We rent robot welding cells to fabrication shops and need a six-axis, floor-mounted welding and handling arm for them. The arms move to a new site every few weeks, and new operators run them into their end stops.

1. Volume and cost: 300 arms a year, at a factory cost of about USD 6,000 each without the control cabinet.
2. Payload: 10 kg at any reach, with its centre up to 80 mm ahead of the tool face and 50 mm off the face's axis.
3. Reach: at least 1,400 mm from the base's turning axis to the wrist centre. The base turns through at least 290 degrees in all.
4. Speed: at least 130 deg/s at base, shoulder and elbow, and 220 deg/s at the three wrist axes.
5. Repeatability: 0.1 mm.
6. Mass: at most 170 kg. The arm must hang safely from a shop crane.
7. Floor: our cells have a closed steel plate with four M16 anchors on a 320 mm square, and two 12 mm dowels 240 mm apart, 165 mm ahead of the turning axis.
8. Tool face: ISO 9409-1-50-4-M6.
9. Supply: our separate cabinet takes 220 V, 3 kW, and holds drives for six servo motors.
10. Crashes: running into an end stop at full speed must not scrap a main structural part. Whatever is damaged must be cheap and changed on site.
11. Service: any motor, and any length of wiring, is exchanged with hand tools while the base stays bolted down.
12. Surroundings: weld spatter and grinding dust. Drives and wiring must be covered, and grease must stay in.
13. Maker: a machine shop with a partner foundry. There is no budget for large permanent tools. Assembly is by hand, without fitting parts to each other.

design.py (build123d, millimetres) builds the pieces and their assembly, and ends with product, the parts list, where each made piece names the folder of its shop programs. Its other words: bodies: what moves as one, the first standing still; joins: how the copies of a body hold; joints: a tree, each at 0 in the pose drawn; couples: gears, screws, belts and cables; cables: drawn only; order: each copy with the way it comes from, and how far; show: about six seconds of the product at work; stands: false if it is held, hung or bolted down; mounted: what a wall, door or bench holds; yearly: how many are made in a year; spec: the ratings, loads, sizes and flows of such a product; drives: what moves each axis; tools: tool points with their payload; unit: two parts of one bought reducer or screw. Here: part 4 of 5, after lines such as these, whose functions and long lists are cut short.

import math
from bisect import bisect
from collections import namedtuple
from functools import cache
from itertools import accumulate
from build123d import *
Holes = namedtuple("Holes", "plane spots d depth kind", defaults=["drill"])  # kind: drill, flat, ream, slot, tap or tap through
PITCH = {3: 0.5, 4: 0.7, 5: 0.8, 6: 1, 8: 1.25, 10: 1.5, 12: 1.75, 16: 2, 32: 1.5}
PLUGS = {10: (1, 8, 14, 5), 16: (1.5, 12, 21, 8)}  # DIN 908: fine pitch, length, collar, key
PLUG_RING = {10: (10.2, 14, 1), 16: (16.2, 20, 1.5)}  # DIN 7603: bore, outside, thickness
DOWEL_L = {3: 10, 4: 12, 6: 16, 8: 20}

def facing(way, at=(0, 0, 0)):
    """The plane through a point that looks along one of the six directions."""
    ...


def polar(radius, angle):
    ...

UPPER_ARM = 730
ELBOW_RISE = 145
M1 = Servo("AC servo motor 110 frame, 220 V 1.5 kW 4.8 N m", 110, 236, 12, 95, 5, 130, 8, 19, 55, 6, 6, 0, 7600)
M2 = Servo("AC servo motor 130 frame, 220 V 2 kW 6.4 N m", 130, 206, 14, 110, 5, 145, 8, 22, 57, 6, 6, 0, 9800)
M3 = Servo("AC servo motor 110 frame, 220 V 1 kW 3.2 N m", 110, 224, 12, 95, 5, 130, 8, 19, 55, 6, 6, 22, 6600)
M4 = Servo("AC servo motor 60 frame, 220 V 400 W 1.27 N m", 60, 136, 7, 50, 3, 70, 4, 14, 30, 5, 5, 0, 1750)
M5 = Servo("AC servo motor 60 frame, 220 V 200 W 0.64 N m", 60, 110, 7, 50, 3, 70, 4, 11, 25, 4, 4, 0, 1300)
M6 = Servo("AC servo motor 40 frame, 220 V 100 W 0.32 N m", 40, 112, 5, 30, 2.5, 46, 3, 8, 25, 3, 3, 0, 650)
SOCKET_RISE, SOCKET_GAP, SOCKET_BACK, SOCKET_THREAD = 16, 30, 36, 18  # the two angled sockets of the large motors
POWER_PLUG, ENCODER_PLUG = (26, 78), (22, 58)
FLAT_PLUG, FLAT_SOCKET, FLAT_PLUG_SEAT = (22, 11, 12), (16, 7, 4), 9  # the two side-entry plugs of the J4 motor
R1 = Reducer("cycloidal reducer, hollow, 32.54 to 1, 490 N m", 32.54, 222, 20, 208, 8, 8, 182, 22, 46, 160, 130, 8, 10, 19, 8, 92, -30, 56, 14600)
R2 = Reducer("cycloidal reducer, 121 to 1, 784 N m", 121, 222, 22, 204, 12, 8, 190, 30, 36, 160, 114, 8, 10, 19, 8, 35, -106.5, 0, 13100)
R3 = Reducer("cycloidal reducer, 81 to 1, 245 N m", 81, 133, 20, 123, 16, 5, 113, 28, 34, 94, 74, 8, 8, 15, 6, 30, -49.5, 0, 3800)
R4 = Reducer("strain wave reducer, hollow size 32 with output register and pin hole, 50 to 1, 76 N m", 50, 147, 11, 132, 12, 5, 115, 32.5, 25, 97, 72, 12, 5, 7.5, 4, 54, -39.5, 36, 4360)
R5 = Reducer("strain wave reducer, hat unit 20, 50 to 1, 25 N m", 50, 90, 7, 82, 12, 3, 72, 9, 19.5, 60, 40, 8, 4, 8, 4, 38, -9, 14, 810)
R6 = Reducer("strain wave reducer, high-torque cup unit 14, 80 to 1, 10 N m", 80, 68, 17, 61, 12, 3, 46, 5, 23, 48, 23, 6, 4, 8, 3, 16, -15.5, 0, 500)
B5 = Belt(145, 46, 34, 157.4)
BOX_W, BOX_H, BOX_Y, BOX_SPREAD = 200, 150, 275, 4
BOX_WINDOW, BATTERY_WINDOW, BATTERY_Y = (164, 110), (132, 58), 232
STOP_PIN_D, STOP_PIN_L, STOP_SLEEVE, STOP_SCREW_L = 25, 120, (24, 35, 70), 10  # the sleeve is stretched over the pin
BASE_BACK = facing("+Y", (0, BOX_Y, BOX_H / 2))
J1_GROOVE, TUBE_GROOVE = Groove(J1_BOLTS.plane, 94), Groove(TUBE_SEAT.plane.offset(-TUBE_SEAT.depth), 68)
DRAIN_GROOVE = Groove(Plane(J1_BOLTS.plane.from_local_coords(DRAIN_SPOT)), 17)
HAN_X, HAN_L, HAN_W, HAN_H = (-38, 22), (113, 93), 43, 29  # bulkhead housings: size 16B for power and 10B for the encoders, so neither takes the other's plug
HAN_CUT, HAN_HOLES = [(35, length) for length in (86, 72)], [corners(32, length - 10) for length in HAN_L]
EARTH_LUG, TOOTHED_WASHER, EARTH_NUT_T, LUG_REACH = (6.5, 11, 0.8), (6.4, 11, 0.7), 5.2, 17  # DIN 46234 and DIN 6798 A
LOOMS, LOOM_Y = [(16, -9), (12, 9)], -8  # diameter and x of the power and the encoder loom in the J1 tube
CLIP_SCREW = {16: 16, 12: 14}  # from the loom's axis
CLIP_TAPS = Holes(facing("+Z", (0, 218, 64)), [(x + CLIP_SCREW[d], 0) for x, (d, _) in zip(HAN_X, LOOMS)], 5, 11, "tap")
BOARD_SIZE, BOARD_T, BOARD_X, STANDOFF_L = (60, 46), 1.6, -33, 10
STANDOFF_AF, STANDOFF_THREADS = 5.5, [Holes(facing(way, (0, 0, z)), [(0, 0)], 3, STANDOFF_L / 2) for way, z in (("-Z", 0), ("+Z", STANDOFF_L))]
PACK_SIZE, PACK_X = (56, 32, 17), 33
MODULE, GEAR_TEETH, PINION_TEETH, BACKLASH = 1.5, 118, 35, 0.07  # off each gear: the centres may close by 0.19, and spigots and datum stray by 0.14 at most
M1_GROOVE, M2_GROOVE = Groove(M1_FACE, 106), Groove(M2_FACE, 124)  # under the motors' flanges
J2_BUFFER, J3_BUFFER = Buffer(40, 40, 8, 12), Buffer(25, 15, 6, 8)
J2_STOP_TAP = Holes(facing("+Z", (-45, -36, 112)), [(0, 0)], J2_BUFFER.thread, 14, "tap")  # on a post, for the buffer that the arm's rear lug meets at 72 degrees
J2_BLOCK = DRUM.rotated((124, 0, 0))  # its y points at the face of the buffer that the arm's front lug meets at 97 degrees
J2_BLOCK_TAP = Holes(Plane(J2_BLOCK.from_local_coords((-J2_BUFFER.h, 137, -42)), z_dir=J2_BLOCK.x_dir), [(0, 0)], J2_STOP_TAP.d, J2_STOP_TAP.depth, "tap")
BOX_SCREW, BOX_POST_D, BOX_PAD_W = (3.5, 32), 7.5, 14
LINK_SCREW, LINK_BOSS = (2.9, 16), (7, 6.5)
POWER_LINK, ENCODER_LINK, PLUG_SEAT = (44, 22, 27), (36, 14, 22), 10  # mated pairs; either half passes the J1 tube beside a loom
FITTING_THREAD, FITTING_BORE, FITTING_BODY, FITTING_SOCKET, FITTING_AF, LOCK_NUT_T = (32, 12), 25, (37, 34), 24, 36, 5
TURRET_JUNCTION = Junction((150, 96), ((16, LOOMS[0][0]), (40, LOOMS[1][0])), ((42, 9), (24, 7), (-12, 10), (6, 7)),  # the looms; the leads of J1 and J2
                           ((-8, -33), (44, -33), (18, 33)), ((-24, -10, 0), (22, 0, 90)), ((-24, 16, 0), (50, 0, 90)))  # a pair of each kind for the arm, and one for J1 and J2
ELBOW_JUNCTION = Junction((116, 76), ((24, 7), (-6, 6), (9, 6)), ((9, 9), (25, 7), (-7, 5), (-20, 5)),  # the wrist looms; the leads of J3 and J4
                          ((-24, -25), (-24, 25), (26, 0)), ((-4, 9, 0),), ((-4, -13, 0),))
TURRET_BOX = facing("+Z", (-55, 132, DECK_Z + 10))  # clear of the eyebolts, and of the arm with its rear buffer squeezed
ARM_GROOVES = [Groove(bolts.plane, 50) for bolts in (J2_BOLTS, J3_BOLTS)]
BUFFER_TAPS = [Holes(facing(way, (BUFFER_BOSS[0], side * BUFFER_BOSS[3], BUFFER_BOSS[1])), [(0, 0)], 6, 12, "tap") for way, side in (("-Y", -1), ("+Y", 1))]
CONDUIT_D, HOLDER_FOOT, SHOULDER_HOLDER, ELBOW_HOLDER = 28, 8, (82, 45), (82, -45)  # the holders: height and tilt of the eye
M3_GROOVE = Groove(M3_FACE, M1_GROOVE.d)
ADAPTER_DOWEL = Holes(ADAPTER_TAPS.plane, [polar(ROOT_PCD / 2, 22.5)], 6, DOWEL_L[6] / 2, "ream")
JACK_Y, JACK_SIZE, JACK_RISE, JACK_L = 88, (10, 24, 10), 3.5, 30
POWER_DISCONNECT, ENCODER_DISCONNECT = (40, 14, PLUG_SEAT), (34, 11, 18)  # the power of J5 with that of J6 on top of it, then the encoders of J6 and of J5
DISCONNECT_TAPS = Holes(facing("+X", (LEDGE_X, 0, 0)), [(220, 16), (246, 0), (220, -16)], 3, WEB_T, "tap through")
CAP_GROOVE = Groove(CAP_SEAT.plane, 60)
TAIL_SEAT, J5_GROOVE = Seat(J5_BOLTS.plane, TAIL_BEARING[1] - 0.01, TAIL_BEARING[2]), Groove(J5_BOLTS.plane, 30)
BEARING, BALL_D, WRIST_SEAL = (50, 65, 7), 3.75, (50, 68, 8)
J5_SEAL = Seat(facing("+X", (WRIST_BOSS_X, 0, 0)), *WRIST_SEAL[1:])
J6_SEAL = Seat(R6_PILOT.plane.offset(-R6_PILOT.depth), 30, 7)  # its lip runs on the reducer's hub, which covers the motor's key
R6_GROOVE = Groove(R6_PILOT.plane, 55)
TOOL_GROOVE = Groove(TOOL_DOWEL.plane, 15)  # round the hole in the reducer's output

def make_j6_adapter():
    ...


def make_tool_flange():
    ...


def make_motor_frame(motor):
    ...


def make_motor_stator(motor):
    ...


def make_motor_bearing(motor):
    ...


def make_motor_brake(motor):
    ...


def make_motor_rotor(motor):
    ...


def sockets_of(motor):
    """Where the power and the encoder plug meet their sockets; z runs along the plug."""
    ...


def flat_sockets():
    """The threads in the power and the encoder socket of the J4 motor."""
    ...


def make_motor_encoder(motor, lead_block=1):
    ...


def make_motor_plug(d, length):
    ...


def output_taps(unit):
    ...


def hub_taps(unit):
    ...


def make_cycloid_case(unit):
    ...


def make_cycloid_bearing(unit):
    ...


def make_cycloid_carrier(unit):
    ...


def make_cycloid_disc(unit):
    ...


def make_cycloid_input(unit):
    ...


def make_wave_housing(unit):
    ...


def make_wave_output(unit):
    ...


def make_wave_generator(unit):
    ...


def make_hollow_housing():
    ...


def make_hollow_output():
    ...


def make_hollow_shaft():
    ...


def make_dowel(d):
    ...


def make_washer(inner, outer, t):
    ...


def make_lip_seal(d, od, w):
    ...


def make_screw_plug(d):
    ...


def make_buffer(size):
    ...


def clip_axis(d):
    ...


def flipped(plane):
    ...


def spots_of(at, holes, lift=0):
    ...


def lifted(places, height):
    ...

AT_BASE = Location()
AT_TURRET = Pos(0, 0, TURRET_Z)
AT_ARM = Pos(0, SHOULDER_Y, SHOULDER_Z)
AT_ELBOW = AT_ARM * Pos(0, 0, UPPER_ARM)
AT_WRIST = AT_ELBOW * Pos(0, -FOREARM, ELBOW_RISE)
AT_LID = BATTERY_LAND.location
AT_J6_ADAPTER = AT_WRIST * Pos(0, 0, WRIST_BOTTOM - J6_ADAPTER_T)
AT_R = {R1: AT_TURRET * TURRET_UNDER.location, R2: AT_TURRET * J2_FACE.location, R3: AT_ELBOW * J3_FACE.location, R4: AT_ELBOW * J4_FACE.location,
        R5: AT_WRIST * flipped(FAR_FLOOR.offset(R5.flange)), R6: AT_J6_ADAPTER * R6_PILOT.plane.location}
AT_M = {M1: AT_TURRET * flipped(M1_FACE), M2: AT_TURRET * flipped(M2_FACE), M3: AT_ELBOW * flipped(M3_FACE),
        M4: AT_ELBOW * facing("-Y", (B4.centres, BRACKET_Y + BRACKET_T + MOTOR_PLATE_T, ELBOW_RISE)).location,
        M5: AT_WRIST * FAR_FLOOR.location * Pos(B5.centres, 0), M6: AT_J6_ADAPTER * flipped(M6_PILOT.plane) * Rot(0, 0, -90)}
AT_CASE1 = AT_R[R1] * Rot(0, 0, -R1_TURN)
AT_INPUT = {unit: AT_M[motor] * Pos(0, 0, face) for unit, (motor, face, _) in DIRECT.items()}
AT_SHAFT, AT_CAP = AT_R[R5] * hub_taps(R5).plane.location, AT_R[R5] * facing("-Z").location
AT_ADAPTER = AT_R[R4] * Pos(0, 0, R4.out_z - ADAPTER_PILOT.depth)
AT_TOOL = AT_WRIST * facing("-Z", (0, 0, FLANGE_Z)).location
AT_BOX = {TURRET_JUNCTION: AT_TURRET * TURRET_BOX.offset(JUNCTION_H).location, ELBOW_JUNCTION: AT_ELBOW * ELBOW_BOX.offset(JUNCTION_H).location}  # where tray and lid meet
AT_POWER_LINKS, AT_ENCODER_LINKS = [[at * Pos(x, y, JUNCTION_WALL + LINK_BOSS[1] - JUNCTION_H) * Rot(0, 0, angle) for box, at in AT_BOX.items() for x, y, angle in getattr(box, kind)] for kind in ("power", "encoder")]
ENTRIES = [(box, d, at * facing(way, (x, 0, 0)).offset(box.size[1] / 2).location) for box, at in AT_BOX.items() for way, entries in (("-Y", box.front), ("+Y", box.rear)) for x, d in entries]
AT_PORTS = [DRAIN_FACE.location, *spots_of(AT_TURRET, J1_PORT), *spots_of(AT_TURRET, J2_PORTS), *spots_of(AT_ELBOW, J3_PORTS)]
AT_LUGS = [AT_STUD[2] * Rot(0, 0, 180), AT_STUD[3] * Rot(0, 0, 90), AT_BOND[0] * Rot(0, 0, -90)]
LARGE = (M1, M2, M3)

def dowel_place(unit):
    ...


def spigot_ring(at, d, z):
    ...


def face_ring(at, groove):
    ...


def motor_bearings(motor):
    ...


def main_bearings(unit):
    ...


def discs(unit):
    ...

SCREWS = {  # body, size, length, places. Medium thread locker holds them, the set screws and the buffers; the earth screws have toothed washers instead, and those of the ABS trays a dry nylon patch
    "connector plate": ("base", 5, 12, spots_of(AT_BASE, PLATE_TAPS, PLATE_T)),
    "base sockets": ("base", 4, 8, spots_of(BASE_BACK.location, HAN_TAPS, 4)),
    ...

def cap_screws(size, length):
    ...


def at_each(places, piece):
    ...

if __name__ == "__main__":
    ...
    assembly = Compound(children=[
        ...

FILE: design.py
        AT_WRIST * flipped(J5_SEAL.plane) * make_lip_seal(*WRIST_SEAL),  # J5 seal-1
        AT_J6_ADAPTER * make_j6_adapter(),  # J6 adapter-1
        AT_J6_ADAPTER * J6_SEAL.plane.offset(-J6_SEAL.depth).location * make_lip_seal(R6.hub, J6_SEAL.d, J6_SEAL.depth),  # J6 seal-1
        AT_TOOL * make_tool_flange(),  # Tool flange-1
        AT_M[M1] * make_motor_frame(M1),  # J1 motor frame-1
        AT_M[M1] * make_motor_stator(M1),  # J1 motor stator-1
        AT_M[M1] * make_motor_rotor(M1),  # J1 motor rotor-1
        *at_each(motor_bearings(M1), make_motor_bearing(M1)),  # J1 motor bearing
        AT_M[M1] * make_motor_brake(M1),  # J1 motor brake-1
        AT_M[M1] * make_motor_encoder(M1),  # J1 motor encoder-1
        AT_M[M2] * make_motor_frame(M2),  # J2 motor frame-1
        AT_M[M2] * make_motor_stator(M2),  # J2 motor stator-1
        AT_M[M2] * make_motor_rotor(M2),  # J2 motor rotor-1
        *at_each(motor_bearings(M2), make_motor_bearing(M2)),  # J2 motor bearing
        AT_M[M2] * make_motor_brake(M2),  # J2 motor brake-1
        AT_M[M2] * make_motor_encoder(M2),  # J2 motor encoder-1
        AT_M[M3] * make_motor_frame(M3),  # J3 motor frame-1
        AT_M[M3] * make_motor_stator(M3),  # J3 motor stator-1
        AT_M[M3] * make_motor_rotor(M3),  # J3 motor rotor-1
        *at_each(motor_bearings(M3), make_motor_bearing(M3)),  # J3 motor bearing
        AT_M[M3] * make_motor_brake(M3),  # J3 motor brake-1
        AT_M[M3] * make_motor_encoder(M3),  # J3 motor encoder-1
        AT_M[M4] * make_motor_frame(M4),  # J4 motor frame-1
        AT_M[M4] * make_motor_stator(M4),  # J4 motor stator-1
        AT_M[M4] * make_motor_rotor(M4),  # J4 motor rotor-1
        *at_each(motor_bearings(M4), make_motor_bearing(M4)),  # J4 motor bearing
        AT_M[M4] * make_motor_brake(M4),  # J4 motor brake-1
        AT_M[M4] * make_motor_encoder(M4),  # J4 motor encoder-1
        AT_M[M5] * make_motor_frame(M5),  # J5 motor frame-1
        AT_M[M5] * make_motor_stator(M5),  # J5 motor stator-1
        AT_M[M5] * make_motor_rotor(M5),  # J5 motor rotor-1
        *at_each(motor_bearings(M5), make_motor_bearing(M5)),  # J5 motor bearing
        AT_M[M5] * make_motor_brake(M5),  # J5 motor brake-1
        AT_M[M5] * Rot(0, 0, 180) * make_motor_encoder(M5),  # J5 motor encoder-1
        AT_M[M6] * make_motor_frame(M6),  # J6 motor frame-1
        AT_M[M6] * make_motor_stator(M6),  # J6 motor stator-1
        AT_M[M6] * make_motor_rotor(M6),  # J6 motor rotor-1
        *at_each(motor_bearings(M6), make_motor_bearing(M6)),  # J6 motor bearing
        AT_M[M6] * make_motor_brake(M6),  # J6 motor brake-1
        AT_M[M6] * make_motor_encoder(M6, 4),  # J6 motor encoder-1
        AT_CASE1 * make_cycloid_case(R1),  # J1 reducer case-1
        *at_each(main_bearings(R1), make_cycloid_bearing(R1)),  # J1 main bearing
        *at_each(discs(R1), make_cycloid_disc(R1)),  # J1 cycloid disc
        AT_R[R1] * make_cycloid_carrier(R1),  # J1 reducer output-1
        AT_CASE1 * make_cycloid_input(R1),  # J1 reducer input-1
        AT_R[R2] * make_cycloid_case(R2),  # J2 reducer case-1
        *at_each(main_bearings(R2), make_cycloid_bearing(R2)),  # J2 main bearing
        *at_each(discs(R2), make_cycloid_disc(R2)),  # J2 cycloid disc
        AT_R[R2] * make_cycloid_carrier(R2),  # J2 reducer output-1
        AT_INPUT[R2] * make_cycloid_input(R2),  # J2 reducer input-1
        AT_R[R3] * make_cycloid_case(R3),  # J3 reducer case-1
        *at_each(main_bearings(R3), make_cycloid_bearing(R3)),  # J3 main bearing
        *at_each(discs(R3), make_cycloid_disc(R3)),  # J3 cycloid disc
        AT_R[R3] * make_cycloid_carrier(R3),  # J3 reducer output-1
        AT_INPUT[R3] * make_cycloid_input(R3),  # J3 reducer input-1
        AT_R[R4] * make_hollow_housing(),  # J4 reducer case-1
        AT_R[R4] * make_hollow_output(),  # J4 reducer output-1
        AT_R[R4] * make_hollow_shaft(),  # J4 reducer input-1
        AT_R[R5] * make_wave_housing(R5),  # J5 reducer case-1
        AT_R[R5] * make_wave_output(R5),  # J5 reducer output-1
        AT_R[R5] * make_wave_generator(R5),  # J5 reducer input-1
        AT_R[R6] * make_wave_housing(R6),  # J6 reducer case-1
        AT_R[R6] * make_wave_output(R6),  # J6 reducer output-1
        AT_INPUT[R6] * make_wave_generator(R6),  # J6 reducer input-1
        *at_each([AT_M[motor] * sockets_of(motor)[0] for motor in LARGE], make_motor_plug(*POWER_PLUG)),  # Power plug
        *at_each([AT_M[motor] * sockets_of(motor)[1] for motor in LARGE], make_motor_plug(*ENCODER_PLUG)),  # Encoder plug
        *[face_ring(*seat) for seat in ((AT_TURRET, M1_GROOVE), (AT_ELBOW, M3_GROOVE))],  # O-ring 102x2
        face_ring(AT_TURRET, M2_GROOVE),  # O-ring 120x2-1
        face_ring(AT_CAP, CAP_GROOVE),  # O-ring 56x2-1
        face_ring(AT_WRIST, J5_GROOVE),  # O-ring 26x2-1
        face_ring(AT_J6_ADAPTER, R6_GROOVE),  # O-ring 51x2-1
        face_ring(AT_TOOL, TOOL_GROOVE),  # O-ring 11x2-1
        spigot_ring(AT_R[R1], R1.body, -5),  # O-ring 178x2-1
        spigot_ring(AT_R[R2], R2.body, -5),  # O-ring 186x2-1
        spigot_ring(AT_R[R3], R3.body, -5),  # O-ring 110x2-1
        face_ring(AT_BASE, J1_GROOVE),  # O-ring 90x2-1
        face_ring(AT_BASE, TUBE_GROOVE),  # O-ring 64x2-1
        face_ring(AT_BASE, DRAIN_GROOVE),  # O-ring 13x2-1
        *[face_ring(AT_ARM, groove) for groove in ARM_GROOVES],  # O-ring 46x2
        *at_each(AT_PORTS, make_washer(*PLUG_RING[10])),  # Grease plug ring
        *at_each(lifted(AT_PORTS, PLUG_RING[10][2]), make_screw_plug(10)),  # Grease plug
        *at_each(spots_of(AT_TURRET, J2_BLOCK_TAP) + spots_of(AT_TURRET, J2_STOP_TAP), make_buffer(J2_BUFFER)),  # Shoulder buffer
        *at_each([spots_of(AT_ARM, taps)[0] for taps in BUFFER_TAPS], make_buffer(J3_BUFFER)),  # Buffer
        *[dowel_place(unit) * make_dowel(8) for unit in (R1, R2)],  # Dowel 8x20
        *at_each([dowel_place(R3), *spots_of(AT_ADAPTER, ADAPTER_DOWEL, -ADAPTER_DOWEL.depth)], make_dowel(6)),  # Dowel 6x16
        *[dowel_place(unit) * make_dowel(4) for unit in (R5, R4)],  # Dowel 4x12
        dowel_place(R6) * make_dowel(3),  # Dowel 3x10-1
        *cap_screws(3, 6),  # Screw M3x6
        *cap_screws(3, 8),  # Screw M3x8
        *cap_screws(3, 10),  # Screw M3x10
        *cap_screws(3, 16),  # Screw M3x16
        *cap_screws(3, 20),  # Screw M3x20
        *cap_screws(3, 25),  # Screw M3x25
        *cap_screws(3, 30),  # Screw M3x30
        *cap_screws(4, 8),  # Screw M4x8
        *cap_screws(4, 10),  # Screw M4x10
        *cap_screws(4, 12),  # Screw M4x12
        *cap_screws(4, 16),  # Screw M4x16
        *cap_screws(5, 12),  # Screw M5x12
        *cap_screws(5, 16),  # Screw M5x16
        *cap_screws(5, 20),  # Screw M5x20
        *cap_screws(5, 30),  # Screw M5x30
        *cap_screws(6, 12),  # Screw M6x12
        *cap_screws(6, 16),  # Screw M6x16
        *cap_screws(6, 20),  # Screw M6x20
        *cap_screws(6, 25),  # Screw M6x25
        *cap_screws(6, 40),  # Screw M6x40
        *cap_screws(8, 25),  # Screw M8x25
        *cap_screws(8, 30),  # Screw M8x30
        *cap_screws(8, 35),  # Screw M8x35
        *cap_screws(10, 35),  # Screw M10x35
    ])


# The product

def each(name, count):
    return [f"{name}-{k + 1}" for k in range(count)]


def screws(*uses):
    """The names of the screws that serve these uses."""
    names, counts = [], {}
    for use, (_, size, length, places) in SCREWS.items():
        before = counts.get((size, length), 0)
        counts[size, length] = before + len(places)
        names += each(f"Screw M{size}x{length}", counts[size, length])[before:] * (use in uses)
    return names


def made(folder, material, finish, **words):
    return {"folder": folder, "material": material, "finish": finish, **words}


def bought(name, material, finish, grams, **words):
    return {"bought": name, "material": material, "finish": finish, "grams": round(grams, 2), **words}


def threads(*patterns, male=False, pitch=None):
    return [{"male": male, "d": h.d, "pitch": pitch or PITCH[h.d], "from": list(h.plane.from_local_coords((*p, 0))), "to": list(h.plane.from_local_coords((*p, -h.depth)))} for h in patterns for p in h.spots]


def stud(d, length, pitch=None):
    return threads(Holes(Plane.XY, [(0, 0)], d, length), male=True, pitch=pitch)


def motor_pieces(axis, motor):
    name = motor.name + " with 24 V brake and absolute encoder"
    noses = [Holes(Plane(socket).offset(10), [(0, 0)], SOCKET_THREAD, 10) for socket in sockets_of(motor) if motor in LARGE]
    end = Holes(Plane.XY.offset(motor.reach), [(0, 0)], motor.end_screw, 2.7 * motor.end_screw)
    return {f"{axis} motor frame": bought(name, "aluminium", "black paint", 0.206 * motor.grams),
            f"{axis} motor stator": bought(name, "electrical steel and copper", "copper", 0.36 * motor.grams),
            f"{axis} motor rotor": bought(name, "alloy steel", "bright steel", 0.24 * motor.grams, threads=threads(end)),
            f"{axis} motor bearing": bought(name, "bearing steel", "ground steel", 0.007 * motor.grams),
            f"{axis} motor brake": bought(name, "steel", "grey steel", 0.13 * motor.grams),
            f"{axis} motor encoder": bought(name, "aluminium", "grey paint" if motor is M5 else "black paint", 0.05 * motor.grams, threads=threads(flat_sockets()) if motor is M4 else threads(*noses, male=True, pitch=1))}


def reducer_pieces(axis, unit, finish="grey steel"):
    cycloid = unit in (R1, R2, R3)
    case, output, shaft = (0.28, 0.34, 0.06) if cycloid else (0.7, 0.21, 0.09) if unit is R4 else (0.59, 0.29, 0.12)  # shares of its mass
    pieces = {f"{axis} reducer case": bought(unit.name, "alloy steel", finish, case * unit.grams),
              f"{axis} reducer output": bought(unit.name, "alloy steel", "bright steel", output * unit.grams, threads=threads(output_taps(unit))),
              f"{axis} reducer input": bought(unit.name, "alloy steel", "bright steel", shaft * unit.grams, threads=threads(hub_taps(unit)) if unit.bore else [])}
    if cycloid:
        pieces |= {f"{axis} main bearing": bought(unit.name, "bearing steel", "ground steel", 0.028 * unit.grams), f"{axis} cycloid disc": bought(unit.name, "bearing steel", "ground steel", 0.132 * unit.grams)}
    return pieces


def stator_side(axis):
    return [f"{axis} motor {part}-1" for part in ("frame", "stator", "brake", "encoder")] + each(f"{axis} motor bearing", 2)


def case_side(axis):
    return [f"{axis} reducer case-1"] + each(f"{axis} main bearing", 2 * (axis < "J4"))


def output_side(axis):
    return [f"{axis} reducer output-1"] + each(f"{axis} cycloid disc", 2 * (axis < "J4"))


def whole_motor(axis):
    return stator_side(axis) + [f"{axis} motor rotor-1"]


def whole_reducer(axis):
    return case_side(axis) + output_side(axis) + [f"{axis} reducer input-1"]


def body(name, *copies):
    return [*copies, *screws(*[use for use, (carrier, *_) in SCREWS.items() if carrier == name])]


def hinge(name, carrier, moves, at, axis, limits=None):
    return {"name": name, "type": "hinge", "on": carrier, "moves": moves, "at": list(at.position), "axis": axis, **({"range": limits} if limits else {})}


def put(copies, way=None, travel=60, **words):
    return {"put": [copies] if isinstance(copies, str) else copies, **({"from": list(way), "travel": travel} if way else {}), **words}


def drive_in(*uses):
    """A step for the screws of each use, along their own axes."""
    return [put(screws(use), [round(v, 6) for v in Plane(SCREWS[use][3][0]).z_dir], SCREWS[use][2] + 5) for use in uses]


def group(name, *steps):
    return {"group": name, "steps": list(steps)}


def grommets_of(box):
    sizes = [d for _, d, _ in ENTRIES]
    return [f"Grommet {d} mm-{sizes[:k + 1].count(d)}" for k, (owner, d, _) in enumerate(ENTRIES) if owner is box]


def box_contents(box):
    """The copies in a junction box: sleeves, washers, plug pairs, their screws, grommets."""
    feet, links = ((1, 2, 3), (1, 2)) if box is TURRET_JUNCTION else ((4, 5, 6), (3,))
    return ([f"Box sleeve-{k}" for k in feet], [f"Box washer-{k}" for k in feet], [f"Harness {kind} plug-{k}" for kind in ("power", "signal") for k in links],
            [f"Plug screw-{k + first}" for first in (0, len(AT_POWER_LINKS)) for k in links], grommets_of(box))


def fill_box(place, box, way):
    """The steps that fit a tray, lay the harness in it and put its lid on."""
    sleeves, washers, *rest = box_contents(box)
    return [put(f"{place} junction box-1", way, 20), put(sleeves, way, 30), put(washers, way, 30), *drive_in(f"{place.lower()} box"),
            put(f"@{place.lower()} fitting", way, 30), *[put(copies, way, 40) for copies in rest], put(f"{place} junction lid-1", way, 30)]


def plug_in(motor):
    number, way = LARGE.index(motor) + 1, Plane(AT_M[motor] * sockets_of(motor)[0]).z_dir
    return put([f"Power plug-{number}", f"Encoder plug-{number}"], way, 12)


UP, DOWN, RIGHT, LEFT, REAR, FRONT = [0, 0, 1], [0, 0, -1], [1, 0, 0], [-1, 0, 0], [0, 1, 0], [0, -1, 0]
ORANGE, THIN_ORANGE = "#f2642a paint", "#d2703f paint"  # the flange end gets one light coat
ALUMINIUM, CAST, STEEL = "aluminium 6061-T6", "aluminium A356", "mild steel S235"
BEARING_NAME = "thin section bearing 50 x 65 x 7, radial, 6.1 kN"
INPUT_BEARING_NAME, TAIL_BEARING_NAME = "ball bearing 6707-2RS, 35 x 44 x 5, contact seals, 1.8 kN", "ball bearing 6800-2RS, 10 x 19 x 5, contact seals, 1.7 kN"


def cable(d, *runs, finish="black rubber"):
    """Each run is a body, its place, and points with their headings in that place's frame."""
    return {"d": d, "finish": finish, "through": [[name, list((at * Pos(p)).position), list((at * Pos(Vector(way).normalized())).position - at.position)] for name, at, *points in runs for p, way in points]}


def from_plug(name, motor, index):
    return name, AT_M[motor] * sockets_of(motor)[index], ((0, 0, (POWER_PLUG, ENCODER_PLUG)[index][1]), UP)


def jacket_end(box, side, index):
    """Where a cable's jacket ends behind its grommet, and its heading. side is -1 for the front of a junction box and 1 for its rear."""
    return ((box.front if side < 0 else box.rear)[index][0], side * (box.size[1] / 2 - 6), 0), (0, -side, 0)


def entry(name, box, side, index):
    """A cable's last two points, in its grommet."""
    end, way = jacket_end(box, side, index)
    return name, AT_BOX[box], (Vector(end) - Vector(way) * 8, way), (end, way)


def link_end(spot, size, end):
    """One end of a plug pair, and the heading into it."""
    along = Vector(polar(end, spot[2]))
    return Vector(spot[:2]) + along * size[0] / 2 - (0, 0, 2), -along


def cores(name, box, *branches):
    """The loose cores in a junction box, from the conduit and from each jacket to their plug pair; each bunch is drawn as one wire."""
    pairs = {"power": (box.power, POWER_LINK), "encoder": (box.encoder, ENCODER_LINK)}
    ways = [[((x - box.size[0] / 2, math.copysign(5, spots[0][1]), 0), RIGHT) for x in (FITTING_SOCKET - FITTING_BODY[1], FITTING_THREAD[1] - 4)] + [link_end(spots[0], size, -1)] for spots, size in pairs.values()]
    ways += [[jacket_end(box, side, index), *over, link_end(pairs[kind][0][pair], pairs[kind][1], end)] for side, index, kind, pair, end, *over in branches]
    return [cable(2.5, (name, AT_BOX[box], *points), finish="grey plastic") for points in ways]


def conduit_end(name, box, way):
    """The conduit's two points in a fitting."""
    depths = (FITTING_SOCKET, 0)[::-way[0]]
    return name, AT_BOX[box], *[((depth - FITTING_BODY[1] - box.size[0] / 2, 0, 0), way) for depth in depths]


def earth_lead(name, lug, *run):
    return cable(3.5, (name, AT_LUGS[lug], ((LUG_REACH, 0, 2.4), RIGHT)), (name, *run), finish="green plastic")


def base_loom(index, spiral):
    """From its socket through its clip, once round the base, and up the J1 tube: about 950 free to twist."""
    (d, x), socket = LOOMS[index], HAN_X[index]
    level = CLIP_TAPS.plane.origin.Z + clip_axis(d)
    return cable(d, ("base", AT_BASE, ((socket, BOX_Y - 14, level), FRONT), ((socket, 205, level), FRONT), ((-spiral, 0, 64), FRONT), ((0, -spiral, 64), RIGHT), ((spiral + 10, -28, 48), (0, 1, 0.2)),
                     ((x + 58, spiral - 70, 92), (-1, 0, 0.7)), ((x, LOOM_Y, 205), UP), ((x, LOOM_Y, 240), UP)),
                 ("turret", AT_TURRET, ((x, LOOM_Y, 60), UP), ((TURRET_BOX.origin.X + TURRET_JUNCTION.front[index][0] + 3, 56, 106.6), (-0.3, 1, -0.4))), entry("turret", TURRET_JUNCTION, -1, index))


def round_barrel(x, radius, angle, lead):
    return (x, *polar(radius, angle)), (lead, *polar(1, angle + 90))


def wrist_loom(angle, side, plug, wide=0):
    """Through the J4 tube, and round in a bow over or under the J5 motor to its plug; wide lays it outside another."""
    x, z = polar(4.2, angle)
    (y, level), index = DISCONNECT_TAPS.spots[plug], (0, 2, 1)[plug]
    (box_x, d), half = ELBOW_JUNCTION.front[index], (ENCODER_DISCONNECT if plug else POWER_DISCONNECT)[1] / 2
    return cable(d, ("elbow", AT_BOX[ELBOW_JUNCTION], *[((box_x, -out, 0), FRONT) for out in (ELBOW_JUNCTION.size[1] / 2 - 6, ELBOW_JUNCTION.size[1] / 2 + 2)]),
                 ("elbow", AT_ELBOW, ((40 + x, 150 - x, ELBOW_RISE + z), LEFT), ((x, 112, ELBOW_RISE + z), FRONT), ((x, 60, ELBOW_RISE + z), FRONT)),
                 ("forearm", AT_WRIST, ((x, 635, z), FRONT), ((x, 520, z), FRONT), ((4 - wide, 290, side * 22), FRONT), ((-16 - wide, 196, side * 34), FRONT), ((21, 156 - wide, side * 34), RIGHT),
                  ((58 + wide, 192, side * 31), (0, 1, -0.2 * side)), ((58 + 0.4 * wide, y + 10, level + half * side), (-0.04 * wide, 0.8, -0.6 * side))))


def plug_nose(plug):
    return DISCONNECT_TAPS.spots[plug][0] - (ENCODER_DISCONNECT if plug else POWER_DISCONNECT)[0] / 2


def j6_lead(d, plug, z):
    """Through the hollow ring, and behind the motor in a loose bow that gives the slack for J5's travel."""
    return cable(d, ("forearm", AT_WRIST, ((60, plug_nose(plug), DISCONNECT_TAPS.spots[plug][1]), FRONT), ((60, 150, z), FRONT), ((66, 55, z), FRONT), ((68, 27, z), (-0.1, -1, 0)), ((44, 5, z), LEFT)),
                 ("wrist", AT_WRIST, ((35, 6, z), (-1, 0.3, 0)), ((19, 21, z - 4), (-1, 1.4, -0.4)), ((-3, 35, z - 10), LEFT), ((z - 28, 35, 15), UP), ((-7.5, 22, 38 - z / 2), (1, -0.8, 0))))


def j5_lead(plug, side):
    """Over the motor's end and round to its lead block, with slack to draw the motor out."""
    back = B5.centres - M5.frame / 2
    return cable(4, ("forearm", AT_WRIST, ((51, plug_nose(plug), 18 * side), FRONT), ((64, 165, 18 * side), (0.4, -1, -0.1 * side)), ((72, back, 11 * side), FRONT), ((59, back - 13, 10 * side), LEFT), ((46, back, 8 * side), REAR)))


# The cabinet holds six servo drives, the 24 V supply and the safety relay; its stop buttons cut the drives and drop the brakes.
# 220 V three-phase, a drive for each motor, rated / peak: J1 6 / 18 A and J2 7.5 / 22 A (1.5 mm2, each on two 16 A socket pins a phase), J3 4 / 12 A (1.5 mm2, one pin),
#   J4 2.8 / 3.6 A, J5 1.6 / 3 A, J6 1 / 1.7 A (0.5 mm2; these three drives are limited to the peaks that belts and reducers bear).
#   Base socket (24 pins), power loom, the 20-pole plug pairs (J1 and J2 on two poles a phase), then the thicker lead of each motor; J5 and J6 each pass a 6-pole disconnect.
#   The cabinet's breaker and each drive's current limit protect them. An earth core runs from the base's earth screw to each motor frame and to the upper arm.
# 24 V, 3.2 A in all, a relay output for each brake: J1 to J3 0.7 A, J4 to J6 0.35 A. Six pins and a common return; two cores in each power lead.
# 5 V, 0.15 A from each drive for its encoder, with a data pair and the winding's thermistor. Encoder socket (36 pins and the screens), screened encoder loom,
#   the 32-pole plug pairs, the thinner leads; J5 and J6 each pass an 8-pole disconnect, with the battery core and the screen, one fitted the other way round so that they can't be crossed.
# 3.6 V, 0.3 mA from the battery pack keeps the turn counts while the cabinet is off: through the battery board to the encoder loom.
#   A fresh pack is plugged into the board's second inlet before the old one is pulled.
# The harness is four sections with plugs at every end, each made and tested on the bench and renewed alone:
#   base: two torsion cables, 16 (9 x 1.5, earth 2.5 and 16 x 0.5 mm2) and 12 (21 pairs of 0.14 mm2), from the sockets through J1 to four plugs in the turret's box;
#   turret: the four leads of J1 and J2; arm: cables of 12 and 10 in the conduit, from box to box; elbow: the leads of J3 and J4 and the three wrist looms.
CABLES = [  # each loom is drawn as one round cable, without its ties, spatter sleeves and small plugs
    base_loom(0, 122),
    base_loom(1, 100),
    *[cable(1.5, ("base", AT_LID, ((PACK_X - PACK_SIZE[0] / 2, y, -6), LEFT), ((-9, y - 8.75, -19), (-1, -0.4, -0.4))), finish=f"{colour} plastic") for y, colour in ((-1.25, "red"), (1.25, "black"))],
    cable(5, ("base", AT_LID, ((BOARD_X - 22, 0, -20), DOWN), ((-20, 0, -50), RIGHT), ((HAN_X[1], BOX_Y - 14 - BATTERY_Y, -50), REAR))),
    earth_lead("base", 0, BASE_BACK.location, ((HAN_X[0] + HAN_CUT[0][0] / 2 - 1, 39, -9), LEFT)),
    earth_lead("base", 1, BASE_BACK.location, ((48, -14, -26), (-1, -0.4, -0.3)), ((HAN_X[0] + 28, -16, -29), LEFT), ((HAN_X[0] + 10, -16, -14), (-0.2, 0, 1))),  # the earth core of the power loom
    earth_lead("upper arm", 2, AT_ARM, ((-92, 0, 68), (-1, 0, 0.4)), ((-112, 0, 76), (-1, 0, 0.5))),
    *[cable(d, from_plug("turret", M1, k), ("turret", AT_TURRET, ((188 + 14 * k, 76, 150), (0.1, 0.4, -1)), ((150, 146 + 12 * k, 98), (-1, 0.9, -0.3)), ((32 - 10 * k, 226 + 12 * k, 82), LEFT)),
            entry("turret", TURRET_JUNCTION, 1, k)) for k, (_, d) in enumerate(TURRET_JUNCTION.rear[:2])],
    *[cable(d, from_plug("turret", M2, k), ("turret", AT_ARM, ((114 + 22 * k, -27, 82), (0, 1, 0.6)), ((132 + 22 * k, 36, 82), (0.1, 1, -0.4)), ((190 + 6 * k, 80 - 2 * k, 38 + 15 * k), (1, 0.1, -0.3))),
            ("turret", AT_TURRET, ((246 - 12 * k, -10, 150 + 8 * k), (0, 1, -0.5)), ((160, 186 - 14 * k, 76), (-1, 1, -0.2)), ((4 * k, 256 - 12 * k, 66), LEFT)),
            entry("turret", TURRET_JUNCTION, 1, 2 + k)) for k, (_, d) in enumerate(TURRET_JUNCTION.rear[2:])],
    cable(CONDUIT_D, conduit_end("turret", TURRET_JUNCTION, LEFT),  # its loop to the shoulder is long enough for J2 right back
          ("turret", AT_TURRET, ((-262, 96, 76), (-0.7, -0.6, -0.4)), ((-296, -8, 48), (0.1, -1, 0))),
          ("upper arm", AT_ARM, ((-154, 0, 0), (1, 0, 1)), ((-123, 0, 74), UP), ((-124, 0, 150), (-0.08, 0, 1)), ((-142, 0, 390), UP), ((-116, 0, 610), (0.1, 0, 1)), ((-150, 0, UPPER_ARM), (-1, 0, 1))),
          ("elbow", AT_ELBOW, ((-290, 46, 91), (-0.5, 0.7, 0.5)), ((-278, 190, 145), (0.7, 0.7, 0.1)), ((-135, 215, 106), (0.7, -0.5, -0.5))),
          conduit_end("elbow", ELBOW_JUNCTION, RIGHT)),
    *[cable(d, from_plug("elbow", M3, k), ("elbow", AT_ELBOW, ((90 + 14 * k, -55, -51), (-0.3, 0.6, -0.7)), ((80 + 14 * k, 0, -76), REAR), ((112 + 12 * k, 104, -46), (0, 1, 0.5))),
            entry("elbow", ELBOW_JUNCTION, 1, k)) for k, (_, d) in enumerate(ELBOW_JUNCTION.rear[:2])],
    *[cable(d, ("elbow", spots_of(AT_M[M4], flat_sockets())[k], ((-FLAT_PLUG[0] / 2, 0, 3), LEFT)),
            ("elbow", AT_ELBOW, ((150 - 2 * k, 56 + 8 * k, 105), (-0.6, -1, -0.1)), *[round_barrel(x - 6 * k, 104, angle, 0) for x, angle in ((122, 90), (116, 115), (115, 145), (116, 175))],
             round_barrel(112 - 6 * k, 97, 205, -0.4), round_barrel(70 - 7 * k, 75, 245, -0.4), round_barrel(66 - 7 * k, 78, 285, 0.3), ((96 - 6 * k, 86, -50), (0.1, 1, 0.3))),
            entry("elbow", ELBOW_JUNCTION, 1, 2 + k)) for k, (_, d) in enumerate(ELBOW_JUNCTION.rear[2:])],
    wrist_loom(90, 1, 0),
    wrist_loom(330, -1, 2),
    wrist_loom(210, -1, 1, 7),
    j5_lead(0, 1),
    j5_lead(2, -1),
    j6_lead(4, 0, 4),
    j6_lead(4, 1, -4),
    *cores("turret", TURRET_JUNCTION, (-1, 0, "power", 0, 1), (-1, 0, "power", 1, -1), (-1, 1, "encoder", 0, 1, ((36, -18, 16), (-0.6, 1, 0.2)), ((13, 8, 16), (-0.7, 1, -0.2))), (-1, 1, "encoder", 1, -1),
           *[(1, k, ("power", "encoder")[k % 2], 1, 1) for k in range(4)]),
    *cores("elbow", ELBOW_JUNCTION, (-1, 0, "power", 0, 1), (-1, 1, "encoder", 0, 1, ((22, -25, 6), RIGHT)), (-1, 2, "encoder", 0, 1, ((26, -22, -2), (0.5, 1, 0))),
           (1, 0, "power", 0, 1, ((26, 21, -2), (0.5, -1, 0))), (1, 1, "encoder", 0, 1), (1, 2, "power", 0, 1, ((22, 24, 6), RIGHT)), (1, 3, "encoder", 0, 1, ((22, 23, 11), (1, -0.4, 0)))),
]

product = {
    "name": "Six-axis welding and handling robot arm, 10 kg",
    "yearly": 300,
    "pieces": {
        "Base": made("base", "ductile iron", "black paint"),
        "Turret": made("turret", CAST, ORANGE),
        "Upper arm": made("upper_arm", CAST, ORANGE),
        "Elbow housing": made("elbow_housing", CAST, ORANGE),
        "Forearm": made("forearm", CAST, ORANGE),
        "Wrist housing": made("wrist_housing", CAST, ORANGE),
        "Forearm cover": made("forearm_cover", CAST, ORANGE),
        "Cover gasket": made("cover_gasket", "rubber NBR", "black rubber"),
        "Centre gear": made("centre_gear", "alloy steel 42CrMo4", "blackened steel"),
        "Pinion": made("pinion", "alloy steel 42CrMo4", "blackened steel"),
        "J1 cable tube": made("j1_cable_tube", "steel C45", "zinc steel"),
        "Stop pin": made("stop_pin", STEEL, "zinc steel"),
        "J4 cable tube": made("j4_cable_tube", "acetal (POM)", "white plastic"),
        "J4 adapter": made("j4_adapter", ALUMINIUM, "aluminium"),
        "J4 bracket": made("j4_bracket", ALUMINIUM, "aluminium"),
        "J4 belt guard": made("j4_belt_guard", ALUMINIUM, "aluminium"),
        "J4 motor plate": made("j4_motor_plate", STEEL, "blackened steel"),
        "J5 motor plate": made("j5_motor_plate", STEEL, "blackened steel"),
        "Jack block": made("jack_block", STEEL, "blackened steel"),
        "J5 input shaft": made("j5_input_shaft", "steel C45", "blackened steel"),
        "J5 bearing cap": made("j5_bearing_cap", ALUMINIUM, "aluminium"),
        "Support ring": made("support_ring", "steel C45", "grey steel"),
        "J6 adapter": made("j6_adapter", ALUMINIUM, "black anodised aluminium"),
        "Tool flange": made("tool_flange", "steel C45", THIN_ORANGE),
        "Connector plate": made("connector_plate", STEEL, "zinc steel"),
        "Battery lid": made("battery_lid", STEEL, "black paint"),
        "Elbow lid": made("elbow_lid", STEEL, ORANGE),
        "Loom lid": made("loom_lid", STEEL, ORANGE),
        "Loom grommet": made("loom_grommet", "rubber NBR", "black rubber"),
        **{f"{place} junction {half}": made(f"{place.lower()}_junction_{half}", "ABS V0", "black plastic") for place in ("Turret", "Elbow") for half in ("box", "lid")},
        "Badge": made("badge", "acrylic", "black plastic"),
        "Battery board": made("battery_board", "FR4", "green"),
        **motor_pieces("J1", M1), **motor_pieces("J2", M2), **motor_pieces("J3", M3), **motor_pieces("J4", M4), **motor_pieces("J5", M5), **motor_pieces("J6", M6),
        **reducer_pieces("J1", R1), **reducer_pieces("J2", R2, ORANGE), **reducer_pieces("J3", R3, "blackened steel"),
        **reducer_pieces("J4", R4), **reducer_pieces("J5", R5), **reducer_pieces("J6", R6, THIN_ORANGE),
        "J4 belt": bought("timing belt 3GT, 6 wide, endless, 420 long, 140 teeth", "rubber", "#7a3530 rubber", 6, flexible=True),
        "J5 belt": bought("timing belt 3GT, 6 wide, endless, 435 long, 145 teeth", "rubber", "#7a3530 rubber", 6, flexible=True),
        "J4 motor pulley": bought("timing pulley 3GT, 42 teeth, 6 mm belt, flanged, bore 14, keyway", "aluminium", "aluminium", 36),

        "J4 driven pulley": bought("timing pulley 3GT, 72 teeth, 6 mm belt, plain, face mounting", "aluminium", "aluminium", 44),
        "J5 motor pulley": bought("timing pulley 3GT, 34 teeth, 6 mm belt, flanged, bore 11, keyway", "aluminium", "aluminium", 26),
        "J5 driven pulley": bought("timing pulley 3GT, 46 teeth, 6 mm belt, plain, with hub, face mounting", "aluminium", "aluminium", 21),
        "Wrist bearing outer ring": bought(BEARING_NAME, "bearing steel", "ground steel", 23.6),
        "Wrist bearing inner ring": bought(BEARING_NAME, "bearing steel", "ground steel", 20.7),
        "Wrist bearing balls": bought(BEARING_NAME, "steel balls in a brass cage", "brass", 6.9),
        **{f"J5 {place} bearing {part} ring": bought(name, "bearing steel", "ground steel", grams)
           for place, name, weights in (("input", INPUT_BEARING_NAME, (10, 5)), ("tail", TAIL_BEARING_NAME, (3.8, 1.7))) for part, grams in zip(("outer", "inner"), weights)},
        "J1 seal": bought("rotary shaft seal 50 x 72 x 8, type A, nbr", "rubber", "black rubber", 26),
        "J2 seal": bought("rotary shaft seal 35 x 52 x 7, type A, fkm", "rubber", "black rubber", 15),
        "J3 seal": bought("rotary shaft seal 30 x 47 x 7, type A, fkm", "rubber", "black rubber", 13),
        "J5 seal": bought("rotary shaft seal 50 x 68 x 8, type A, nbr", "rubber", "black rubber", 22),
        "J6 seal": bought("rotary shaft seal 16 x 30 x 7, type A, fkm", "rubber", "black rubber", 6),
        **{f"O-ring {size}x2": {"bought": f"ORING {size}x2"} for size in (11, 13, 26, 46, 51, 56, 64, 90, 102, 110, 120, 178, 186)},
        **{f"Dowel {d}x{length}": {"bought": f"ISO2338 {d}x{length}"} for d, length in DOWEL_L.items()},
        **{f"Screw M{size}x{length}": {"bought": f"ISO4762 M{size}x{length}", "finish": {"J2 case": ORANGE, "J6 case": THIN_ORANGE}.get(use, "blackened steel")} for use, (_, size, length, _) in SCREWS.items()},
        "Jack screw": {"bought": f"ISO4026 M4x{JACK_L}"},
        "Stop pin screw": {"bought": f"ISO4026 M6x{STOP_SCREW_L}"},
        "Box screw": {"bought": "TAPPING {}x{}".format(*BOX_SCREW), "finish": "blackened steel"},
        "Plug screw": {"bought": "TAPPING {}x{}".format(*LINK_SCREW)},
        "Box sleeve": bought("spacer sleeve for M5, 10 x 5, steel", "steel", "zinc steel", 2.2),
        "Box washer": bought("large washer ISO 7093, 5.3 x 15 x 1.2", "steel", "zinc steel", 1.5),
        "Toothed washer": bought("serrated lock washer DIN 6798 A 6.4", "spring steel", "zinc steel", 0.3),
        "Earth lug": bought("ring terminal DIN 46234, 2.5 mm2, for an M6 earth stud", "copper", "tin", 1.2),
        "Plate washer": {"bought": "ISO7089 M4", "finish": "blackened steel"},
        "Clip washer": {"bought": "ISO7089 M5"},
        "Forearm washer": {"bought": "ISO7089 M6", "finish": "blackened steel"},
        "Earth washer": {"bought": "ISO7089 M6"},
        "Earth nut": {"bought": "ISO4032 M6"},
        "J2 carrier washer": {"bought": "ISO7089 M10"},
        "J3 carrier washer": {"bought": "ISO7089 M8"},
        "Pinion washer": bought("shaft end washer 6.6 x 25 x 4", "steel", "blackened steel", 14),
        "Grease plug": bought("screw plug DIN908 M10x1, steel, hexagon socket 5", STEEL, "zinc steel", 7.3, threads=stud(10, PLUGS[10][1], PLUGS[10][0])),
        "Centre plug": bought("screw plug DIN908 M16x1.5, steel, hexagon socket 8", STEEL, "zinc steel", 22.3, threads=stud(16, PLUGS[16][1], PLUGS[16][0])),
        "Grease plug ring": bought("flat sealing ring DIN 7603 10 x 14 x 1, copper, for M10", "copper", "copper", 0.64),
        "Centre plug ring": bought("flat sealing ring DIN 7603 16 x 20 x 1.5, copper, for M16", "copper", "copper", 1.44),
        "Buffer": bought("stop buffer 25 x 15, polyurethane on an M6 stud", "rubber", "black rubber", 16, threads=stud(J3_BUFFER.thread, J3_BUFFER.stud)),
        "Shoulder buffer": bought("stop buffer 40 x 40, polyurethane 92 Shore A on a steel plate with an M8 stud", "rubber", "black rubber", 85, threads=stud(J2_BUFFER.thread, J2_BUFFER.stud)),
        "Stop sleeve": bought("polyurethane tube 24 x 35 x 70, 90 Shore A", "rubber", "black rubber", 40),
        "Power plug": bought("circular motor plug, 6 poles, 500 V 28 A, keyed", "brass", "nickel", 110, threads=threads(Holes(facing("-Z"), [(0, 0)], SOCKET_THREAD, 10), pitch=1)),
        "Encoder plug": bought("circular encoder plug, 9 poles, 60 V 3 A, keyed", "brass", "nickel", 65, threads=threads(Holes(facing("-Z"), [(0, 0)], SOCKET_THREAD, 10), pitch=1)),
        "Base socket": bought("rectangular connector size 16B, bulkhead housing with 32-pole insert, 500 V 16 A", "aluminium", "grey paint", 260),
        "Encoder socket": bought("rectangular connector size 10B, bulkhead housing with 42-pole insert, 250 V 10 A", "aluminium", "grey paint", 210),
        "Disconnect plug": bought("latching nylon connector pair, 6 poles, 600 V 5 A, keyed", "PA6", "#e6e2d0 plastic", 7),
        "Harness power plug": bought("latching nylon connector pair, 20 poles, 600 V 15 A, with coding keys", "PA6", "#e6e2d0 plastic", 32),
        "Harness signal plug": bought("latching nylon connector pair, 32 poles, 60 V 3 A, with coding keys", "PA6", "#e6e2d0 plastic", 14),
        "J4 power plug": bought("flat servo motor plug, side entry, 6 poles, 250 V 5 A, keyed", "PA6", "black plastic", 5),
        "J4 encoder plug": bought("flat encoder plug, side entry, 9 poles, 60 V 1 A, keyed", "PA6", "black plastic", 5),
        **{f"Grommet {d} mm": bought(f"slit strain relief grommet for a {d} mm cable in a 3 mm wall", "rubber", "black rubber", d / 5) for _, d, _ in ENTRIES},
        "Encoder disconnect": bought("latching nylon connector pair, 8 poles, 60 V 3 A, keyed", "PA6", "#e6e2d0 plastic", 8),
        **{f"{loom} clip {part}": bought(f"P-clip {d} mm, band 12 wide, rubber-lined steel, M5 hole {CLIP_SCREW[d]} from the axis", *kind, grams, flexible=part == "liner")
           for loom, d, weights in (("Power", 16, (6.8, 1.7)), ("Encoder", 12, (5.8, 1.3))) for part, kind, grams in zip(("band", "liner"), (("zinc steel", "zinc steel"), ("rubber", "black rubber")), weights)},
        "Battery pack": bought("lithium battery pack 3.6 V 5.2 Ah, two ER14505 cells in a holder with plug", "PP", "blue plastic", 48),
        "Standoff": bought("hexagon standoff M3 x 10, female-female, 5.5 across flats, brass", "brass", "brass", 1.76, threads=threads(*STANDOFF_THREADS)),
        "Cable gland": bought("split cable gland M32 x 1.5 with a slit three-hole insert, nylon, IP54", "PA6", "black plastic", 26, threads=stud(*FITTING_THREAD)),
        "Conduit fitting": bought("locking fitting for 28 mm corrugated conduit, straight, M32 x 1.5, nylon", "PA6", "black plastic", 24, threads=stud(*FITTING_THREAD)),
        "Lock nut": bought("gland lock nut M32 x 1.5, 36 across flats", "brass", "nickel", 13, threads=threads(Holes(facing("-Z"), [(0, 0)], FITTING_THREAD[0], LOCK_NUT_T))),
        **{f"{place} conduit holder": bought("conduit holder with locking rib for 28 mm corrugated conduit, nylon, 82 high", "PA6", "black plastic", 40)
           for place in ("Shoulder", "Elbow")},  # its swivel and split eye are drawn solid
    },
    "bodies": {  # cycloid discs orbit, balls roll and belts run; each is put with the body that it lies in
        "base": body("base", "Base-1", "J1 cable tube-1", *output_side("J1"), "Dowel 8x20-1", "O-ring 90x2-1", "O-ring 64x2-1"),
        "turret": body("turret", "Turret-1", *case_side("J1"), *case_side("J2"), *stator_side("J1"), *stator_side("J2"), "J1 seal-1", "J2 seal-1", *each("Power plug", 2), *each("Encoder plug", 2),
                       "Turret junction box-1", "Turret junction lid-1", *each("Box screw", 4), *each("Grease plug", 4)[1:], *each("Grease plug ring", 4)[1:], *each("Shoulder buffer", 2),
                       *sum(box_contents(TURRET_JUNCTION), []), "Conduit fitting-1", "Lock nut-1",
                       "Loom grommet-1", "Loom lid-1", "O-ring 102x2-1", "O-ring 120x2-1", "O-ring 178x2-1", "O-ring 186x2-1"),
        "upper arm": body("upper arm", "Upper arm-1", *output_side("J2"), *output_side("J3"), "Shoulder conduit holder-1", "Elbow conduit holder-1", *each("Buffer", 2), "Dowel 8x20-2", "Dowel 6x16-1",
                          *each("J2 carrier washer", 8), *each("J3 carrier washer", 8), *each("Centre plug", 2), *each("Centre plug ring", 2), *each("O-ring 46x2", 2), "Earth lug-3", "Earth washer-2", "Toothed washer-4"),
        "elbow": body("elbow", "Elbow housing-1", *case_side("J3"), *case_side("J4"), *stator_side("J3"), *stator_side("J4"), "J3 seal-1", "Badge-1", "J4 bracket-1", "J4 belt guard-1", "J4 motor plate-1", "J4 belt-1", "Elbow lid-1",
                      "Elbow junction box-1", "Elbow junction lid-1", *each("Box screw", 8)[4:], *each("Plate washer", 4),
                      *sum(box_contents(ELBOW_JUNCTION), []), "Conduit fitting-2", "Lock nut-2", "Lock nut-3", "J4 power plug-1", "J4 encoder plug-1",
                      "Cable gland-1", "Power plug-3", "Encoder plug-3", "Grease plug-5", "Grease plug-6", "Grease plug ring-5", "Grease plug ring-6", "O-ring 102x2-2", "O-ring 110x2-1"),
        "forearm": body("forearm", "Forearm-1", *output_side("J4"), "J4 adapter-1", "J4 cable tube-1", *case_side("J5"), *stator_side("J5"), "J5 motor plate-1", "Jack block-1", "Jack screw-1", "J5 belt-1",
                        *each("Cover gasket", 2), *each("Forearm cover", 2), *each("Disconnect plug", 2), *each("Encoder disconnect", 2), "Support ring-1", "Wrist bearing inner ring-1",
                        "J5 bearing cap-1", "J5 input bearing outer ring-1", "O-ring 56x2-1", "Dowel 4x12-2", "Dowel 6x16-2", *each("Forearm washer", 8), *each("Plate washer", 8)[4:]),
        "wrist": body("wrist", "Wrist housing-1", *output_side("J5"), "Dowel 4x12-1", "Wrist bearing outer ring-1", "Wrist bearing balls-1", "J5 seal-1", "J6 adapter-1", "J6 seal-1", *case_side("J6"), *stator_side("J6"),
                      "J5 tail bearing outer ring-1", "O-ring 26x2-1", "O-ring 51x2-1"),
        "flange": body("flange", "Tool flange-1", *output_side("J6"), "Dowel 3x10-1", "O-ring 11x2-1"),
        "J1 input": body("J1 input", "J1 reducer input-1", "Centre gear-1"),
        "J1 rotor": body("J1 rotor", "J1 motor rotor-1", "Pinion-1", "Pinion washer-1"),
        "J2 rotor": body("J2 rotor", "J2 motor rotor-1", "J2 reducer input-1"),
        "J3 rotor": body("J3 rotor", "J3 motor rotor-1", "J3 reducer input-1"),
        "J4 input": body("J4 input", "J4 reducer input-1", "J4 driven pulley-1"),
        "J4 rotor": body("J4 rotor", "J4 motor rotor-1", "J4 motor pulley-1"),
        "J5 input": body("J5 input", "J5 reducer input-1", "J5 driven pulley-1", "J5 input shaft-1", "J5 input bearing inner ring-1", "J5 tail bearing inner ring-1"),
        "J5 rotor": body("J5 rotor", "J5 motor rotor-1", "J5 motor pulley-1"),
        "J6 rotor": body("J6 rotor", "J6 motor rotor-1", "J6 reducer input-1"),
    },
    "joins": [
        ["J1 seal-1", "Turret-1", "press"], ["J2 seal-1", "Turret-1", "press"], ["J3 seal-1", "Elbow housing-1", "press"], ["J5 seal-1", "Wrist housing-1", "press"], ["J6 seal-1", "J6 adapter-1", "press"],
        ["Wrist bearing outer ring-1", "Wrist housing-1", "press"], ["Badge-1", "Elbow housing-1", "glue"], ["Stop sleeve-1", "Stop pin-1", "press"], ["Dowel 6x16-2", "J4 adapter-1", "press"],
        ["J5 input bearing inner ring-1", "J5 input shaft-1", "press"], ["J5 tail bearing outer ring-1", "Wrist housing-1", "press"],
        *[[dowel, f"{axis} reducer output-1", "press"]  # m6 pins tapped into blind H7 holes and shut in by the link, drawn at size
          for dowel, axis in (("Dowel 8x20-1", "J1"), ("Dowel 8x20-2", "J2"), ("Dowel 6x16-1", "J3"), ("Dowel 4x12-2", "J4"), ("Dowel 4x12-1", "J5"), ("Dowel 3x10-1", "J6"))],
    ],
    "joints": [
        hinge("J1", "base", "turret", AT_TURRET, UP, [-165, 165]),
        hinge("J2", "turret", "upper arm", AT_R[R2], LEFT, [-95, 70]),
        hinge("J3", "upper arm", "elbow", AT_R[R3], RIGHT, [-85, 75]),
        hinge("J4", "elbow", "forearm", AT_R[R4], FRONT, [-180, 180]),
        hinge("J5", "forearm", "wrist", AT_WRIST, LEFT, [-25, 205]),  # 115 each way from straight; it stands 90 down
        hinge("J6", "wrist", "flange", AT_R[R6], DOWN, [-360, 360]),
        hinge("J1 input", "turret", "J1 input", AT_TURRET, UP),
        hinge("J1 rotor", "turret", "J1 rotor", AT_M[M1], UP),
        hinge("J2 rotor", "turret", "J2 rotor", AT_M[M2], LEFT),
        hinge("J3 rotor", "elbow", "J3 rotor", AT_M[M3], RIGHT),
        hinge("J4 input", "elbow", "J4 input", AT_R[R4], FRONT),
        hinge("J4 rotor", "elbow", "J4 rotor", AT_M[M4], FRONT),
        hinge("J5 input", "forearm", "J5 input", AT_R[R5], LEFT),
        hinge("J5 rotor", "forearm", "J5 rotor", AT_M[M5], LEFT),
        hinge("J6 rotor", "wrist", "J6 rotor", AT_M[M6], DOWN),
    ],
    "couples": [
        *[{"follows": f"{axis} {'input' if unit.bore else 'rotor'}", "drive": axis, "ratio": sense * unit.ratio, "between": [f"{axis} reducer input-1", f"{axis} reducer output-1"], "unit": True}
          for axis, unit, sense in (("J1", R1, -1), ("J2", R2, 1), ("J3", R3, -1), ("J4", R4, -1), ("J5", R5, -1), ("J6", R6, -1))],
        {"follows": "J1 rotor", "drive": "J1 input", "ratio": -GEAR_TEETH / PINION_TEETH, "between": ["Pinion-1", "Centre gear-1"]},
        *[{"follows": f"{axis} rotor", "drive": f"{axis} input", "between": [f"{axis} motor pulley-1", f"{axis} driven pulley-1"], "belt": f"{axis} belt-1"} for axis in ("J4", "J5")],
    ],
    # Torques lie within the reducer's rating, the belt's pull and motor x ratio x 0.8 (0.7 for strain waves). J4 runs its motor at 3570 rpm, J6 at 4490, the others under 3000.
    "drives": [{"joint": axis, "by": [f"{axis} motor stator-1", f"{axis} motor rotor-1"], "rated": rated, "peak": peak, "speed": speed, "brake": True}
               for axis, rated, peak, speed in (("J1", 410, 1225, 163), ("J2", 620, 1850, 148), ("J3", 205, 612, 222), ("J4", 39, 98, 250), ("J5", 25, 56, 266), ("J6", 10, 30, 337))],
    "tools": [{"on": "Tool flange-1", "at": list(AT_TOOL.position), "payload_kg": 10}],
    "cables": CABLES,
    "order": [
        group("battery", put("Battery lid-1"), put(each("Standoff", 4), DOWN, 20), *drive_in("standoffs"), put("Battery board-1", DOWN, 20), *drive_in("board"), put("Battery pack-1", DOWN, 30), *drive_in("pack")),
        group("sockets", put("Connector plate-1"), put(["Base socket-1", "Encoder socket-1"], REAR, 30), put("Toothed washer-1", REAR, 10), *drive_in("base sockets", "earth"),
              *[put(copy, FRONT, 25) for copy in ("Toothed washer-2", "Earth nut-1", "Earth lug-1", "Earth lug-2", "Earth washer-1", "Toothed washer-3", "Earth nut-2")]),
        *[group(f"{place} fitting", put(f"Conduit fitting-{k}"), put(f"Lock nut-{k}", RIGHT, 15)) for k, place in ((1, "turret"), (2, "elbow"))],
        group("elbow lid", put("Elbow lid-1"), put("Cable gland-1", REAR, 15), put("Lock nut-3", FRONT, 15)),
        group("J1 gearing", put(whole_reducer("J1")), put("O-ring 178x2-1", in_place="opened"), put("Dowel 8x20-1", DOWN, 20), put("Centre gear-1", UP, 20), *drive_in("centre gear")),
        group("J1 drive", put(whole_motor("J1")), put("Pinion-1", DOWN, 60), put("Pinion washer-1", DOWN, 50), *drive_in("pinion")),
        group("J2 gearing", put(whole_reducer("J2")), put("O-ring 186x2-1", in_place="opened"), put("Dowel 8x20-2", LEFT, 20)),
        group("J2 drive", put(whole_motor("J2")), plug_in(M2)),
        group("turret", put("Turret-1"), put("J1 seal-1", UP, 20), put("@J1 gearing", DOWN, 100), *drive_in("J1 case"), put("Shoulder buffer-1", [round(v, 6) for v in J2_BLOCK.x_dir], 15)),
        group("upper arm", put("Upper arm-1"), put(each("O-ring 46x2", 2), RIGHT, 30), put("Buffer-1", FRONT, 15), put("Buffer-2", REAR, 15)),
        group("J3 gearing", put(whole_reducer("J3")), put("O-ring 110x2-1", in_place="opened"), put("Dowel 6x16-1", LEFT, 20)),
        group("J4 gearing", put(whole_reducer("J4")), put("Dowel 4x12-2", FRONT, 15), put("J4 driven pulley-1", REAR, 15), *drive_in("J4 pulley")),
        group("J4 drive", put(whole_motor("J4")), put("J4 motor plate-1", FRONT, 40), *drive_in("J4 motor"), put("J4 motor pulley-1", FRONT, 25), *drive_in("J4 shaft")),
        group("elbow", put("Elbow housing-1"), put(each("Grease plug ring", 6)[4:], RIGHT, 120), put(each("Grease plug", 6)[4:], RIGHT, 120), put("@J3 gearing", LEFT, 80), *drive_in("J3 case"),
              put("J3 seal-1", RIGHT, 130), put("O-ring 102x2-2", RIGHT, 130), put(whole_motor("J3"), RIGHT, 170), *drive_in("J3 motor", "J3 draw"), plug_in(M3), put("J4 bracket-1", RIGHT, 30), *drive_in("bracket"),
              put("J4 belt-1", in_place="threaded"), put("@J4 gearing", FRONT, 80), *drive_in("J4 case"),  # the belt is laid in through the open front, and the plain pulley enters its loop
              put("@J4 drive", REAR, 50), put(each("Plate washer", 4), REAR, 10), *drive_in("J4 plate"), put("J4 belt guard-1", FRONT, 45), *drive_in("J4 guard"), put("J4 adapter-1", FRONT, 30), *drive_in("J4 adapter"), put("Dowel 6x16-2", FRONT, 15),
              put("J4 cable tube-1", FRONT, 110), *drive_in("J4 tube"), put("@elbow lid", REAR, 20), *drive_in("elbow lid"), put(["J4 power plug-1", "J4 encoder plug-1"], RIGHT, 10), *drive_in("J4 plugs"),
              *fill_box("Elbow", ELBOW_JUNCTION, REAR), put(each("Box screw", 8)[4:], REAR, 35), put("Badge-1", FRONT, 10)),
        group("wrist", put("Wrist housing-1"), put([f"Wrist bearing {part}-1" for part in ("outer ring", "inner ring", "balls")], RIGHT, 25), put("J5 seal-1", RIGHT, 15),
              put([f"J5 tail bearing {part} ring-1" for part in ("outer", "inner")], LEFT, 15), put("O-ring 26x2-1", LEFT, 10)),
        group("J5 gearing", put(whole_reducer("J5")), put("Dowel 4x12-1", RIGHT, 15)),
        group("J5 shaft", put("J5 input shaft-1"), put([f"J5 input bearing {part} ring-1" for part in ("outer", "inner")], LEFT, 15)),
        group("J5 cap", put("J5 bearing cap-1"), put("O-ring 56x2-1", RIGHT, 15)),
        group("J5 drive", put(whole_motor("J5")), put("J5 motor plate-1", LEFT, 30), *drive_in("J5 motor"), put("J5 motor pulley-1", LEFT, 25), *drive_in("J5 shaft")),
        group("jack", put("Jack block-1"), put("Jack screw-1", FRONT, 35)),
        group("J6 cartridge", put("J6 adapter-1"), put("J6 seal-1", DOWN, 20), put(whole_motor("J6"), UP, 35), *drive_in("J6 motor"), put("O-ring 51x2-1", DOWN, 20),
              put(whole_reducer("J6"), DOWN, 20), *drive_in("J6 case", "J6 draw"), put("Dowel 3x10-1", DOWN, 12)),
        group("flange", put("Tool flange-1"), put("O-ring 11x2-1", UP, 10)),
        group("forearm", put("Forearm-1"), put("@wrist", FRONT, 120), put("@J5 gearing", LEFT, 40), put("@J5 shaft", LEFT, 45), put("@J5 cap", LEFT, 25), *drive_in("J5 case", "J5 output"),
              put("J5 driven pulley-1", LEFT, 15), *drive_in("J5 pulley"), put("Support ring-1", RIGHT, 40), *drive_in("support ring"),
              put("@J5 drive", LEFT, 130), put("@jack", LEFT, 20), *drive_in("jack block"), put("J5 belt-1", in_place="threaded"),  # over the motor's pulley, then sideways on the plain one, before the motor is slid tight
              put(each("Plate washer", 8)[4:], LEFT, 20), *drive_in("J5 plate"), put("Cover gasket-1", LEFT, 30), put("Forearm cover-1", LEFT, 30), *drive_in("cover"),
              put(["Disconnect plug-1", *each("Encoder disconnect", 2)], RIGHT, 30), put("Disconnect plug-2", RIGHT, 30), *drive_in("power disconnects", "encoder disconnects"),
              put("@J6 cartridge", DOWN, 140), *drive_in("J6 adapter"), put("@flange", DOWN, 15), *drive_in("tool flange")),
        put("Base-1"), put("Stop pin-1", UP, 50), put("Stop pin screw-1", RIGHT, 15), put("Stop sleeve-1", UP, 80), put("Grease plug ring-1", LEFT, 15), put("Grease plug-1", LEFT, 15),
        put(["O-ring 90x2-1", "O-ring 64x2-1", "O-ring 13x2-1"], UP, 40), put("J1 cable tube-1", UP, 40), put("@turret", UP, 180), *drive_in("J1 carrier"),  # the base stands on trestles for these screws
        put("O-ring 102x2-1", UP, 15), put("@J1 drive", UP, 110), *drive_in("J1 motor"), plug_in(M1), put("Grease plug ring-2", UP, 15), put("Grease plug-2", UP, 15), put(each("Grease plug ring", 4)[2:], RIGHT, 160), put(each("Grease plug", 4)[2:], RIGHT, 160),
        put("Loom grommet-1", UP, 20), put("Loom lid-1", UP, 20), *drive_in("loom lid"), put("Shoulder buffer-2", UP, 15), *fill_box("Turret", TURRET_JUNCTION, UP), put(each("Box screw", 4), UP, 35),
